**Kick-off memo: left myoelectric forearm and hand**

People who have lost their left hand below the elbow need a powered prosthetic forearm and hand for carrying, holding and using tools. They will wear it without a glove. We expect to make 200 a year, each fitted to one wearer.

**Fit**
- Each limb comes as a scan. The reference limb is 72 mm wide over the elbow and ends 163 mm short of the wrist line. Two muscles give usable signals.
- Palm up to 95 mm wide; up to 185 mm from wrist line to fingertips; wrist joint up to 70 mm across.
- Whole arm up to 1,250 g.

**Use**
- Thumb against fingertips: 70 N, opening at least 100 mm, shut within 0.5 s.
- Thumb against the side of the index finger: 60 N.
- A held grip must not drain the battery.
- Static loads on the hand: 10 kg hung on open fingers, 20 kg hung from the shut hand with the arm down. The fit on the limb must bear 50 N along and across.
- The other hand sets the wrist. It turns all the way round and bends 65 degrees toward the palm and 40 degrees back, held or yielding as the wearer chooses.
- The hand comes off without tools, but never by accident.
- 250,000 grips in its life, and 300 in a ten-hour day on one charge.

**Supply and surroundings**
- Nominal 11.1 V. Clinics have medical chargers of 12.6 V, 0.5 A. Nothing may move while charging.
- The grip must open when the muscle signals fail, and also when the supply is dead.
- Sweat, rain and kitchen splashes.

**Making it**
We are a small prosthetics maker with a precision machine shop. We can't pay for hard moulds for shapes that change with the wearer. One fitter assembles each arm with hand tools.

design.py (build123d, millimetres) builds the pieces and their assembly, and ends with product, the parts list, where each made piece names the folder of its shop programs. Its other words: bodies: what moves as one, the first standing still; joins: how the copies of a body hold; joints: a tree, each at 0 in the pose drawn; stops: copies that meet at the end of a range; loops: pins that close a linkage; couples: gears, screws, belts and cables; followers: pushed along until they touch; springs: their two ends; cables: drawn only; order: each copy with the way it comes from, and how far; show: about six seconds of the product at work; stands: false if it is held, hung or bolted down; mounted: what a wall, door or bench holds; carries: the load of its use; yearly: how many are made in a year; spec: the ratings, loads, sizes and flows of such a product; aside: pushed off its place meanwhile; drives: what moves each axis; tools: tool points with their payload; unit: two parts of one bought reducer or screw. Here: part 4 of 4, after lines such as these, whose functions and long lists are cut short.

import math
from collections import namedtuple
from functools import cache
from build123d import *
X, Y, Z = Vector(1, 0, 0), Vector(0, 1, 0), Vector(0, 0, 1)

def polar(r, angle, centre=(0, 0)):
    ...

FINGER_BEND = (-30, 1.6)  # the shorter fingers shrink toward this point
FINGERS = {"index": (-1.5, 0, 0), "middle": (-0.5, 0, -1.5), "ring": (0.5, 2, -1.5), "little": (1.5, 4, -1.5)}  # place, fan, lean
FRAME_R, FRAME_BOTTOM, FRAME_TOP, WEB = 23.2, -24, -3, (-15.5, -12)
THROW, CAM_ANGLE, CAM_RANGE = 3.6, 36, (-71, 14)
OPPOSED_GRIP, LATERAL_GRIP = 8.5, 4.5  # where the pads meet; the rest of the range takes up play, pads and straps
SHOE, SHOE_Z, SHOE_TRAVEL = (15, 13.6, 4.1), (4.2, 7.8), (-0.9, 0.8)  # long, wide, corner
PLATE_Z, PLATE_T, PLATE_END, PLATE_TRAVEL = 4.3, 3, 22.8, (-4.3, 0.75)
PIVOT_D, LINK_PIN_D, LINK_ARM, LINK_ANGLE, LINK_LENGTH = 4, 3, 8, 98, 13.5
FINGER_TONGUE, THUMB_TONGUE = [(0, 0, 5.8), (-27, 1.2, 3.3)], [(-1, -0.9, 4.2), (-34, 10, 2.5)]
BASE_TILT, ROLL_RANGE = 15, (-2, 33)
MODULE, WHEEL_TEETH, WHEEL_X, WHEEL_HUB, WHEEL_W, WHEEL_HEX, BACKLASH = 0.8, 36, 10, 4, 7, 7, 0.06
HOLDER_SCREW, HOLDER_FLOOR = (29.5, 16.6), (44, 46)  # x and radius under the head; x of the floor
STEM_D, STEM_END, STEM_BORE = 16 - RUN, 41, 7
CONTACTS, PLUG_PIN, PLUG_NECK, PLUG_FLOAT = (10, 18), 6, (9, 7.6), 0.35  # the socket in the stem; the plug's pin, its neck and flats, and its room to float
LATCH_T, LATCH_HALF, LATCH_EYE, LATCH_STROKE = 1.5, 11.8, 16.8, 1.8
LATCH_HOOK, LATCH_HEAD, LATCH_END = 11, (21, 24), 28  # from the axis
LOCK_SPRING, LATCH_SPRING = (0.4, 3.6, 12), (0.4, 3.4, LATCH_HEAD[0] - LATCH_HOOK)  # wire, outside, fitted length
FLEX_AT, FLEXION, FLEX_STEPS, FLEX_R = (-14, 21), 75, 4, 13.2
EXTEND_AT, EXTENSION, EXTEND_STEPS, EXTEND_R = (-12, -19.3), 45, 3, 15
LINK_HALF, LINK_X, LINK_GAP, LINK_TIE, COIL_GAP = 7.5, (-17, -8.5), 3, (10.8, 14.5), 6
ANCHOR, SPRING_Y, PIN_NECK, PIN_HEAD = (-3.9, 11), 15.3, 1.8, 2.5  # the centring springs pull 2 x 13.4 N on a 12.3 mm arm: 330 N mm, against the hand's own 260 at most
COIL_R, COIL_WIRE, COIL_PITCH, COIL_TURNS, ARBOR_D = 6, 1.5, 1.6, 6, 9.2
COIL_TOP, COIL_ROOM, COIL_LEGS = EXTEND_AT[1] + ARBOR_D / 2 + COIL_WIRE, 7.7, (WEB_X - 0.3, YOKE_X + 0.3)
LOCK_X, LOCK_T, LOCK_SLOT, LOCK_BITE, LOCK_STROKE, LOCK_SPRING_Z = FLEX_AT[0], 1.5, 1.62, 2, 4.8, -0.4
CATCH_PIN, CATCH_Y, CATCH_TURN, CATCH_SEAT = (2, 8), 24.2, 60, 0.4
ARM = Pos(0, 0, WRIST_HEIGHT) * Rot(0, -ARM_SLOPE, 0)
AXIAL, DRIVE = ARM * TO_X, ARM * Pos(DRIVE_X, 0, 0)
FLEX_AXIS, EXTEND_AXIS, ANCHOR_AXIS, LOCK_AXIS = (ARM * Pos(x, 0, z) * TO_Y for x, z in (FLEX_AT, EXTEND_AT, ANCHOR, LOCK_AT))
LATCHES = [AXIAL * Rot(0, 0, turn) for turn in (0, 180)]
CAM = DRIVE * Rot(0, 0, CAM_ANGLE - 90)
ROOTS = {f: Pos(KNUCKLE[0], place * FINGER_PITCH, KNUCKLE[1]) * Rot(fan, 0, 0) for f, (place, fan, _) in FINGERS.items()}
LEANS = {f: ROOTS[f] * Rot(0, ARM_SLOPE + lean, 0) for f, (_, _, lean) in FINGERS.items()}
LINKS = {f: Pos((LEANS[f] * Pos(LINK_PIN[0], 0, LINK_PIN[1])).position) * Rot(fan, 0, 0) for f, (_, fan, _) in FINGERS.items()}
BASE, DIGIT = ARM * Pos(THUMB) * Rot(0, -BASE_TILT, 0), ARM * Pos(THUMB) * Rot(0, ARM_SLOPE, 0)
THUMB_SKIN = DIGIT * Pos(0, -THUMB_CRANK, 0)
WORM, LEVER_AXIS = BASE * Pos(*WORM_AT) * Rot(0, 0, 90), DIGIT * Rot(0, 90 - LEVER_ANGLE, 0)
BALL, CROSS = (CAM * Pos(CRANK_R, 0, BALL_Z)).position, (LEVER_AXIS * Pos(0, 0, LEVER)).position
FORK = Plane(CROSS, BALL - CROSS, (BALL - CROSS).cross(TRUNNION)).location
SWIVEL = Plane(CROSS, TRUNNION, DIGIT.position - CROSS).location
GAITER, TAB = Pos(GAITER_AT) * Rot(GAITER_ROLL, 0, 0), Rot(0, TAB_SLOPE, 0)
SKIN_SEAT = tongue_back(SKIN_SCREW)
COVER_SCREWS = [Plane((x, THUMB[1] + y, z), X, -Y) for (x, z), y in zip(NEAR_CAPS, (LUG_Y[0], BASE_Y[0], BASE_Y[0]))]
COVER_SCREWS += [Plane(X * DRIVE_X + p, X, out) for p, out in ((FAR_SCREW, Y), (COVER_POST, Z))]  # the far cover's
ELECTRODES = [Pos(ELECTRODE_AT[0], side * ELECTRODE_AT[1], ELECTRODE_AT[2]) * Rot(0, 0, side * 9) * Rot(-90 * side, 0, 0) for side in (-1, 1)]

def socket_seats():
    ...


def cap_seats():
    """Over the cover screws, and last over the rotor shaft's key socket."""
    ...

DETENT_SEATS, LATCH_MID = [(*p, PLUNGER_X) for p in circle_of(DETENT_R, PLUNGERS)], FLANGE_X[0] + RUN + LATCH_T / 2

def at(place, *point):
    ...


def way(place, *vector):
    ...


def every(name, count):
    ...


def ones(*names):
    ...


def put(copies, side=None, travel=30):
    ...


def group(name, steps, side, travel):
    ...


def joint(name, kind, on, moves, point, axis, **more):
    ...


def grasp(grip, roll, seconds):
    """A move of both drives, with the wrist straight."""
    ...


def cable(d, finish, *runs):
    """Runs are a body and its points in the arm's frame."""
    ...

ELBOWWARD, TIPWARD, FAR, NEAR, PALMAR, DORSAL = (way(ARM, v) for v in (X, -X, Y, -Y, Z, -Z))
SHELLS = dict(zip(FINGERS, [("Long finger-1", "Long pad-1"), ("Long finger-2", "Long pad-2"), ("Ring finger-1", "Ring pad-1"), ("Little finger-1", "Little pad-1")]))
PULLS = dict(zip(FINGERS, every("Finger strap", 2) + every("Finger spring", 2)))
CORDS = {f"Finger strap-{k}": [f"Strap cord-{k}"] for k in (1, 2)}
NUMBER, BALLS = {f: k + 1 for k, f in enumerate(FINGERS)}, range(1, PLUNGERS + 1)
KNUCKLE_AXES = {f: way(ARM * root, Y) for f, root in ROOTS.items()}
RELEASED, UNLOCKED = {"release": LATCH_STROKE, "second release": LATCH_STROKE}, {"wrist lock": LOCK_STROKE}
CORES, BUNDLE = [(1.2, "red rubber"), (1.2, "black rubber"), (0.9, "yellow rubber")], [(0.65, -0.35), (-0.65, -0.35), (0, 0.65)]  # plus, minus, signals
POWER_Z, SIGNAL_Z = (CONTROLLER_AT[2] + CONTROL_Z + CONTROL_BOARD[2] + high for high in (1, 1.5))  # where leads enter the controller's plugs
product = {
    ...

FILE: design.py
    "joints": [
        joint("wrist rotation", "hinge", "forearm", "adapter", at(ARM), ELBOWWARD, holds_by=["Detent ball-1", "Detent ring-1"]),
        *[joint(f"detent {k + 1}", "slide", "forearm", f"detent {k + 1}", at(AXIAL, p), ELBOWWARD, range=[-0.05, 0.55]) for k, p in enumerate(DETENT_SEATS)],
        *[joint(name, "slide", "adapter", f"latch {k + 1}", at(ARM), way(LATCHES[k], -X), range=[0, LATCH_STROKE]) for k, name in enumerate(RELEASED)],
        joint("coupling", "slide", "adapter", "stem", at(ARM), TIPWARD, range=[0, STEM_END + 4], after=RELEASED, comes_out=True, holds_by=["Latch plate-1", "Wrist stem-1"]),
        joint("wrist flexion", "hinge", "stem", "wrist link", at(FLEX_AXIS), FAR, range=[0, FLEXION], after=UNLOCKED, holds_by=["Lock plunger-1", "Wrist stem-1"]),
        joint("wrist extension", "hinge", "wrist link", "palm", at(EXTEND_AXIS), NEAR, range=[0, EXTENSION], after=UNLOCKED, holds_by=["Lock plunger-1", "Wrist yoke-1"]),
        joint("wrist lock", "slide", "wrist link", "lock", at(LOCK_AXIS), NEAR, range=[0, LOCK_STROKE]),
        joint("lock catch", "hinge", "lock", "lock button", at(LOCK_AXIS), FAR, range=[0, CATCH_TURN], after=UNLOCKED),
        # With the thumb lateral the controller opens only to -30, about 60 mm.
        joint("grip", "hinge", "palm", "cam", at(DRIVE), PALMAR, range=list(CAM_RANGE), after={"thumb position": 0}),
        joint("rotor", "hinge", "palm", "rotor", at(DRIVE, 0, 0, WEB[0]), PALMAR),
        joint("front plate", "slide", "palm", "plate", at(DRIVE, 0, 0, PLATE_Z), ELBOWWARD, range=list(PLATE_TRAVEL)),
        joint("shoe", "slide", "plate", "shoe", at(CAM, THROW, 0, PLATE_Z + PLATE_T / 2), FAR, range=list(SHOE_TRAVEL)),
        *[joint(f"{f} knuckle", "hinge", "palm", f, at(ARM * ROOTS[f]), KNUCKLE_AXES[f], range=[-30.5, 4.8]) for f in FINGERS],
        *[joint(f"{f} link", "hinge", "plate", f"{f} link", at(ARM * LINKS[f], LINK_LENGTH, 0, 0), KNUCKLE_AXES[f], range=[-4, 4], flexes=PULLS[f]) for f in FINGERS],
        joint("thumb position", "hinge", "palm", "carrier", at(BASE), way(BASE, X), range=list(ROLL_RANGE), after={"grip": 0}),
        joint("worm", "hinge", "palm", "worm", at(WORM), way(WORM, Z)),
        joint("thumb closing", "hinge", "carrier", "thumb", at(DIGIT), NEAR, range=[-64, 18]),
        joint("swivel", "hinge", "thumb", "swivel", at(SWIVEL), way(SWIVEL, Z)),
        joint("trunnion", "hinge", "swivel", "thumb link", at(FORK), way(FORK, Y)),
        joint("gaiter", "hinge", "palm", "gaiter", at(ARM * GAITER), way(ARM * GAITER, Y), range=[-5, 82], flexes="Thumb gaiter-1"),
    ],
    "stops": [{"joint": name, "at": angle, "between": ones(*pair)} for name, angle, *pair in (
        ("wrist flexion", 0, "Wrist link", "Wrist stem"), ("wrist flexion", FLEXION, "Lock plunger", "Wrist stem"),
        ("wrist extension", 0, "Wrist yoke", "Wrist link"), ("wrist extension", EXTENSION, "Wrist yoke", "Lock plunger"))],
    "loops": [
        {"between": ["shoe", "cam"], "at": at(CAM, THROW, 0, PLATE_Z + PLATE_T / 2), "axis": PALMAR},
        *[{"between": [f"{f} link", f], "at": at(ARM * LINKS[f]), "axis": KNUCKLE_AXES[f]} for f in FINGERS],
        {"type": "ball", "between": ["thumb link", "cam"], "at": list(BALL), "axis": PALMAR},
    ],
    "couples": [
        {"follows": "rotor", "drive": "grip", "ratio": -100, "between": ["Wave generator-1", "Flexspline-1"], "unit": True},
        {"follows": "worm", "drive": "thumb position", "ratio": WHEEL_TEETH, "between": ["Worm-1", "Worm wheel-1"]},
    ],
    "followers": [{"joint": "gaiter", "between": ["Thumb gaiter-1", "Thumb shell-1"], "toward": -1},
                  *[{"joint": f"detent {k}", "between": [f"Detent ball-{k}", "Detent ring-1"], "toward": -1} for k in BALLS]],
    "springs": [
        *[{"copy": f"Latch spring-{k}", "from": [f"latch {3 - k}", at(place, LATCH_HOOK, 0, LATCH_MID)], "to": [f"latch {k}", at(place, LATCH_HEAD[0], 0, LATCH_MID)]}
          for k, place in enumerate(LATCHES, 1)],
        {"copy": "Lock spring-1", "from": ["wrist link", at(ARM, LOCK_X, -LINK_GAP, LOCK_SPRING_Z)], "to": ["lock", at(ARM, LOCK_X, LOCK_SPRING[2] - LINK_GAP, LOCK_SPRING_Z)]},
        *[{"copy": copy, "from": ["wrist link", at(EXTEND_AXIS, 0, 0, y)], "to": ["stem", at(ANCHOR_AXIS, 0, 0, y)]} for copy, y in zip(every("Centring spring", 2), (SPRING_Y, -SPRING_Y))],
        {"copy": "Torsion spring-1", "from": ["wrist link", at(ARM, COIL_LEGS[0], COIL_TURNS * COIL_PITCH / 2, COIL_TOP)], "to": ["palm", at(ARM, COIL_LEGS[1], -COIL_TURNS * COIL_PITCH / 2, COIL_TOP)]},
    ],
    # Grip: 55 mNm x 100 x 0.7 rated, 4.5 A peak. 70 N between the tips takes 7.7 N m at the cam, friction included; the 119 mm gap shuts in 0.38 s.
    # The brake holds about twice the 25 mNm that this grip sends back to the rotor. Thumb: 1.2 mNm x 16 x 0.8 x 36 x 0.35.
    "drives": [
        {"joint": "grip", "by": ["Motor stator-1", "Motor rotor-1"], "rated": 3.9, "peak": 8, "speed": 210, "brake": True},
        {"joint": "thumb position", "by": ["Thumb motor-1", "Thumb motor shaft-1"], "rated": 0.19, "peak": 0.45, "speed": 110},
    ],
    "tools": [{"on": "Long finger-2", "at": at(ARM * LEANS["middle"], FINGER_BEND[0], 0, 10.5), "payload_kg": 10}],  # a handle in the fingers' crook
    # Rails: 11.1 V, 4.5 A peak, from the battery through the controller's 5 A fuse and hand switch to the hand; 5 V and 3.3 V, 60 mA, on the controller, from battery or charger;
    # 5 V, 4 mA, for the electrodes, behind the hand switch; 5 V, 40 mA, on the hand board; 12.6 V, 0.5 A, from a class II medical charger through the charge switch.
    # Controller: J1 battery and thermistor; J2 charging port; J3, J4 electrodes; J5 supply and bus to the slip ring.
    # The port's power button, or a charger on it, opens the hand switch and so stops both drives. Its opening key opens the grip whatever the electrodes say.
    # Under 10.2 V light and beeper warn, and under 9.6 V the grip only opens. Without any power, a key opens it through the cap on the back of the hand.
    # Hand board: J1 from the wrist connector; J2 main motor (six-transistor bridge, 4.5 A); J3 its Hall sensors and the brake (Q1, 0.2 A); J4 thumb motor (DRV8231, 0.4 A) and its encoder.
    # A comparator of its own reads the shunt under the bridge, and ends each pulse at 4.5 A. A Hall sensor reads the plate's magnets: the grip counts its travel
    # from where their field changes sign, at -30, without touching a stop; the thumb then homes on its wheel's stop.
    # The slip ring has a ring each for plus and minus, and two for the bus. Minus lies at the pin's root and mates last; the hand switch closes only then, and opens when the bus falls silent.
    # Bus, port, electrode, sensor, brake and thumb leads are each one cable of several cores
    "cables": [
        *[cable(d, finish, ("forearm", (156.5, y, 3), (157, y, 3), (161.6, y, 7.9), (157, y, POWER_Z), (149.5, y, POWER_Z))) for (d, finish), y in zip(CORES, (-1.5, -3.5, -7.5))],
        # The leads of port, electrodes and wrist lie in service loops that reach the elbow opening.
        cable(1.4, "black rubber", ("forearm", (94, 0, 24), (98, 0, 19.8), (112, 2, 20), (140, 4, 20), (162, 1, 20), (167, -7, 20), (160, -14, 19.8), (135, -14, 21), (112, -14, 21),
                                    (105, -19, 17), (112, -24, SIGNAL_Z), (121, -22.5, SIGNAL_Z), (125, -17, SIGNAL_Z), (125, -11.8, SIGNAL_Z))),
        cable(1.1, "grey rubber", ("forearm", (184.3, 28.3, -2), (172, 27.5, 4), (156, 22, 19), (130, 16, 26), (112, 13, 27), (106, 6, 28), (112, 0, 28), (135, 4, 28), (156, 8, 25),
                                   (161, 15, 17), (155, 21, 13), (143, 20, SIGNAL_Z), (138.5, 15.5, SIGNAL_Z), (138.5, 11.8, SIGNAL_Z))),
        cable(1.1, "grey rubber", ("forearm", (184.3, -28.3, -2), (172, -26, 8), (158, -19, 23), (135, -14, 27), (112, -11, 27), (105, -4, 24), (111, 5, 23.5), (126, 10, 23),
                                   (131, 17, 22), (131.2, 20.5, 17.5), (131.2, 16, SIGNAL_Z), (131.2, 11.8, SIGNAL_Z))),
        *[cable(d, finish, ("forearm", (100.5, y, POWER_Z), (90, y, POWER_Z), *[(79 - 2 * n, *polar(20 + 2.2 * u, 130 + 60 * n)) for n in range(9)],
                            (60, *polar(11 + 2.2 * u, 300)), (55, 2 * u, 2 * v), (HOLDER_FLOOR[1] + 4, 2 * u, 2 * v))) for (d, finish), y, (u, v) in zip(CORES, (-1.5, -3.5, -6.5), BUNDLE)],
        *[cable(d, finish, ("stem", (STEM_END - CONTACTS[1], u, v), (5, u, v), (-4, 2 * u, 1.2), (-7, 2 * u, 5.5), (-7.2, 2 * u, 13)),
                ("wrist link", (-11.5, 2 * u, 17), (-18, 2 * u, 17.2)),  # then a loop in the palm, which gives 26 mm for the extension
                ("palm", (-28, 2 * u + 1, 19.5), *[(x, y, h + z / 2 - 4.5) for x, y, h in ((-41, 2, 22), (-47, 7.5, 22), (-42, 12.5, 20.5), (-32, 13, 19.5), (-26.5, 16.5, 15))],
                 (-24, 22, z + 0.5), (-27.8, 26.6, z), (-29, 26.6, z))) for (d, finish), (u, v), z in zip(CORES, BUNDLE, (7.5, 9.5, 12.5))],
        *[cable(1.1, "red rubber", ("palm", (x, 29.6, -10), (x, 29.6, -16.5), (to, 24.5, -22.2), (to, 19.9, -22.2))) for x, to in ((-47, -46.8), (-43, -44.2), (-41, -42.8))],
        cable(1.1, "blue rubber", ("palm", (-45, 26.1, -9.8), (-45.5, 26.1, -18.4), (-45.5, 22.4, -22.2), (-45.5, 20, -22.2))),
        cable(0.7, "white rubber", ("palm", (-41.5, 26.1, -9.8), (-41.2, 26.1, -19.5), (-41.2, 22, -23.4), (-41.8, 13, -23.4), (-42.2, 8.8, -23.1))),
        cable(1.4, "black rubber", ("palm", (-52, 24.6, 15), (-52, 19.5, 16), (-52, 13, 21), (-49, 6, 26.5), (-41, -2, 29.5), (-37.3, -14, 30.2), (-37.3, -25.5, 30.2), (-37.3, -30.2, 30.2),
                                    (-36, -34.8, 25.4), (-33, -33, 14), (-31.5, -32, -3), (-36, -33, -7.8), (-40.4, -33.2, -4.1), (-41.1, -33.2, -1.4))),
    ],
    "order": [
        put("Forearm shell"),
        put("Charging port", PALMAR, 12), {"put": ["Port nut-1"], "path": [way(ARM, 0, 0, -25), way(ARM, -110, 0, 0)]},
        put("Lamination collar", TIPWARD),
        *group("rotator", [
            put("Rotator housing"), put(["Wrist bearing outer-2", "Wrist bearing inner-2"], ELBOWWARD, 8),
            *group("sleeve", [put("Rotator sleeve"), put(every("Wrist key", 2), TIPWARD, 12), put("Detent ring", ELBOWWARD, 40),
                              put(ones("Wrist bearing outer", "Wrist bearing inner"), ELBOWWARD, 40)], TIPWARD, 45),
            put("Circlip", ELBOWWARD, 10), *[put([f"Detent-{k}", f"Detent ball-{k}"], ELBOWWARD, 35) for k in BALLS],
            *group("slip ring", [put("Slip ring holder"), put("Slip ring plug", TIPWARD), put("Plug clip", PALMAR, 15)], ELBOWWARD, 25),
            put("Holder screw-1", NEAR, 8), put("Holder screw-2", FAR, 8)], TIPWARD, 60),
        put(every("Collar screw", 5), TIPWARD),
        *group("latches", [put("Latch plate-1"), put("Latch plate-2", TIPWARD, 5), put(every("Latch spring", 2), TIPWARD, 8),
                           *[put(f"Release button-{k}", way(place, X), 8) for k, place in enumerate(LATCHES, 1)]], TIPWARD, 15),
        put("Wrist ring", TIPWARD), put("Latch cover", TIPWARD), put(every("Ring screw", 4), TIPWARD),
        # The leads of wrist, port and electrodes are plugged in with the pack and the socket still outside the elbow opening.
        {"group": "power", "steps": [put("Battery"), put("Controller case", PALMAR), put("Controller board", PALMAR), put("Controller lid", PALMAR)]},
        {"put": ["@power"], "path": [way(ARM, 110, 0, 8), way(ARM, 110, 0, 18)]},
        {"group": "socket", "steps": [
            put("Inner socket"),
            *[step for k, place in enumerate(ELECTRODES, 1) for step in (
                {"group": f"electrode {k}", "steps": [put(f"Electrode mount-{k}"), put(f"Electrode-{k}", way(ARM * place, -Z), 10)]},
                {"put": [f"@electrode {k}"], "path": [way(ARM * place, 0, 0, -27), way(ARM, 45, 0, 0), way(ARM, 90, 0, 90)]})]]},
        {"put": ["@socket"], "path": [way(ARM, 60, 0, 9), way(ARM, 20, 0, 16), way(ARM, 80, 0, 10)]},
        *[put(f"Socket {name}-{k}", way(ARM, s.z_dir * side), 8) for k, s in enumerate(socket_seats(), 1) for name, side in (("nut", -1), ("screw", 1))],
        {"group": "hand", "steps": [
            put("Palm frame"),
            put(ones("Rotor bearing outer", "Rotor bearing inner"), DORSAL), put("Motor stator", DORSAL),
            *group("rotor", [put("Rotor shaft"), put("Rotor hub", DORSAL), put("Motor rotor", DORSAL), put("Brake armature", DORSAL)], DORSAL, 25),
            *group("motor cap", [put("Motor cap"), put("Wave washer", PALMAR), put(["Rotor bearing outer-2", "Rotor bearing inner-2"], PALMAR), put("Brake shim", PALMAR), put("Brake body", PALMAR),
                                 put(every("Brake screw", 2), DORSAL)], DORSAL, 15),
            put(every("Motor cap screw", 4), DORSAL), put("Circular spline", PALMAR), put(every("Spline screw", 6), PALMAR), put("Wave generator", PALMAR),
            *group("output", [put("Gearbox lid"), put(ones("Output bearing outer", "Output bearing inner"), DORSAL), put("Cam", DORSAL), put("Flexspline", DORSAL),
                              put(every("Flexspline screw", 6), DORSAL)], PALMAR, 20),
            put(every("Lid screw", 4), PALMAR), put(every("Bracket dowel", 4), TIPWARD, 8),
            *[step for f, k in NUMBER.items() for step in group(f"{f} finger", [
                put(f"Knuckle bracket-{k}"), put(f"Pivot bush-{k}", KNUCKLE_AXES[f], 10),
                *group(f"{f} core", [
                    put(f"Finger core-{k}"),
                    *(group(f"{f} strap", [put(CORDS[PULLS[f]]), put(PULLS[f], PALMAR)], ELBOWWARD, 12) if PULLS[f] in CORDS else [put(PULLS[f], ELBOWWARD, 12)]),
                    put(f"Link pin-{k}", KNUCKLE_AXES[f], 12)], TIPWARD, 30),
                put(f"Pivot pin-{k}", KNUCKLE_AXES[f], 16), put(f"Link post-{k}", DORSAL, 10)], TIPWARD, 20)],
            put(every("Bracket screw", 8) + every("Stay screw", 4), TIPWARD, 12),
            put(every("Slide washer", 3), PALMAR), put("Cam shoe", PALMAR), put("Front plate", PALMAR), put(every("Plate magnet", 2), PALMAR),
            put(every("Guide bush", 3), PALMAR), put(every("Guide screw", 3), PALMAR), put(every("Post washer", 4), PALMAR), put(every("Post screw", 4), PALMAR),
            *group("thumb", [
                put("Thumb core"), put("Pivot bush-5", NEAR, 10),
                *group("link", [put("Thumb link"), put(ones("Ball stud", "Ball ring"), way(FORK, Z), 18), put("Crank", DORSAL, 8), put("Link swivel", way(FORK, -X), 12),
                                put("Trunnion-1", way(FORK, -Y), 8), put("Trunnion-2", way(FORK, Y), 8)], way(LEVER_AXIS, Z), 10),
                put("Lever pin", way(LEVER_AXIS, Z), 16), put("Thumb carrier", way(BASE, X), 14), put("Thumb pin", NEAR, 16), put("Worm wheel", way(BASE, X), 15),
                *group("thumb skin", [put("Thumb shell"), put("Thumb pad", DORSAL)], way(DIGIT, THUMB_TONGUE[1][0] - THUMB_TONGUE[0][0], 0, THUMB_TONGUE[1][1] - THUMB_TONGUE[0][1]), 35)], PALMAR, 40),
            *group("bridge", [put("Cam bridge"), put("Bridge bush", DORSAL, 15)], PALMAR, 45), put(every("Bridge screw", 3), PALMAR),
            *group("thumb base", [put("Thumb base"), put("Carrier bush", way(BASE, -X), 12), put("Worm shaft bush", way(BASE, -Z), 60), put("Worm pilot bush", way(BASE, Z), 8)], way(BASE, X), 60),
            put(every("Base dowel", 2), NEAR, 8), put("Carrier clip", way(BASE, Z), 10),
            *group("worm", [put("Worm"), put("Thrust washer-1", way(BASE, Z), 3), put("Thrust washer-2", way(BASE, -Z), 3)], NEAR, 12),
            put(ones("Thumb motor", "Thumb motor shaft"), way(BASE, -Z), 65), put("Motor set screw", way(BASE, X), 8), put(every("Base screw", 2), NEAR, 12),
            put("Cable clip", way(BASE, X), 8), put("Clip screw", way(BASE, X), 8),
            put(every("Board spacer", 2), FAR, 10), put("Hand board", FAR), put(every("Board screw", 2), FAR),
            *group("yoke", [put("Wrist yoke"), put("Hinge bush-1", FAR, 8), put("Hinge bush-2", NEAR, 8)], ELBOWWARD, 10), put(every("Yoke screw", 4), ELBOWWARD, 20),
            *group("coil", [put("Spring arbor"), put("Torsion spring", FAR, 12)], DORSAL, 15),
            *group("hinge", [
                put("Wrist stem"), put("Wrist connector", ELBOWWARD, 22), put("Hinge pin-2", FAR, 32),
                *group("wrist link", [put("Wrist link"), put("Hinge bush-3", NEAR, 8), put(["Hinge bush-4", "Lock rod-1"], FAR, 8)], way(ARM, -0.1, 0, -1), 45),
                put("Flexion pin", FAR, 25)], ELBOWWARD, 35),
            put("Hinge pin", FAR, 40), put("Centring spring-1", FAR, 8), put("Centring spring-2", NEAR, 8),
            *group("plunger", [put("Lock plunger"), put("Lock spring", TIPWARD, 8)], FAR, 30), put("Lock button", FAR, 10), put("Catch pin", PALMAR, 12),
            put("Knuckle cover", DORSAL), put(every("Knuckle cover screw", 2), DORSAL),
            *[step for f, (shell, soft) in SHELLS.items() for tipward in [way(ARM * LEANS[f], -X)] for step in group(f"{f} skin", [put(shell), put(soft, PALMAR)], tipward, 45)],
            *[put(f"Finger screw-{k}", way(ARM * LEANS[f], SKIN_SEAT.z_dir), 12) for f, k in NUMBER.items()],
            put("Knuckle disc-1", NEAR, 6), put("Knuckle disc-2", KNUCKLE_AXES["little"], 6),
            put("Far cover", FAR, 70), put("Near cover", NEAR, 40), *[put(f"Cover screw-{k}", way(ARM, boss.z_dir)) for k, boss in enumerate(COVER_SCREWS, 1)],
            *[put(f"Screw cap-{k + 1}", way(ARM, s.z_dir), 5) for k, s in enumerate(cap_seats())], put("Thumb gaiter", way(ARM * GAITER * TAB, Z), 10)]},
        {**put(["@hand"], TIPWARD, 55), "aside": {f"{name}-{k}": way(place, -LATCH_STROKE, 0, 0) for k, place in enumerate(LATCHES, 1) for name in ("Latch plate", "Release button")}},
    ],
    "show": [
        grasp(CAM_RANGE[0], 0, 0.6), grasp(OPPOSED_GRIP, 0, 0.6), grasp(-25, 0, 0.3), grasp(-25, ROLL_RANGE[1], 0.5), grasp(LATERAL_GRIP, ROLL_RANGE[1], 0.3),
        {"move": {"wrist rotation": -90}, "seconds": 0.6}, {"move": {"wrist rotation": 0}, "seconds": 0.5},
        {"move": UNLOCKED, "seconds": 0.2}, {"move": {"lock catch": CATCH_TURN}, "seconds": 0.2},  # the wrist is left sprung
        {"move": {"wrist flexion": FLEXION}, "seconds": 0.6}, {"move": {"wrist flexion": 0}, "seconds": 0.5},
        {"move": {"wrist extension": EXTENSION}, "seconds": 0.4}, {"move": {"wrist extension": 0}, "seconds": 0.4},
        {"move": {"lock catch": 0}, "seconds": 0.2}, {"move": {"wrist lock": 0}, "seconds": 0.1},
        grasp(-10, ROLL_RANGE[1], 0.2), grasp(0, 0, 0.5),
    ],
    "carries": [{"on": ["Long finger-1", "Long finger-2"], "newtons": 100}],
    "stands": False,
    "mounted": ["Inner socket-1"],  # on the wearer's limb
    "spec": {"grams": 997, "volts": 11.1,
             "work": [{"drive": "grip", "by": "motor", "out": "index knuckle", "travel": 35, "newtons": 6300, "rated": 8000}],
             "loads": [*[{"on": SHELLS[f][0], "newtons": 35, "way": way(ARM * LEANS[f], -0.4, 0, -0.9), "at": at(ARM * LEANS[f], -68, 0, 28)} for f in ("index", "middle")],  # opposition grip
                       {"on": "Thumb shell-1", "newtons": 70, "way": way(DIGIT, Z), "at": at(THUMB_SKIN, -64, 0, 10)},
                       {"on": "Long finger-1", "newtons": 60, "way": way(ARM, -0.7, 0.5, -0.5), "at": at(ARM * LEANS["index"], -65, 0, 25)},  # lateral grip
                       {"on": "Palm frame-1", "newtons": 200, "way": TIPWARD},  # 20 kg in the closed hand
                       {"on": "Palm frame-1", "newtons": 50, "way": FAR}]},
}
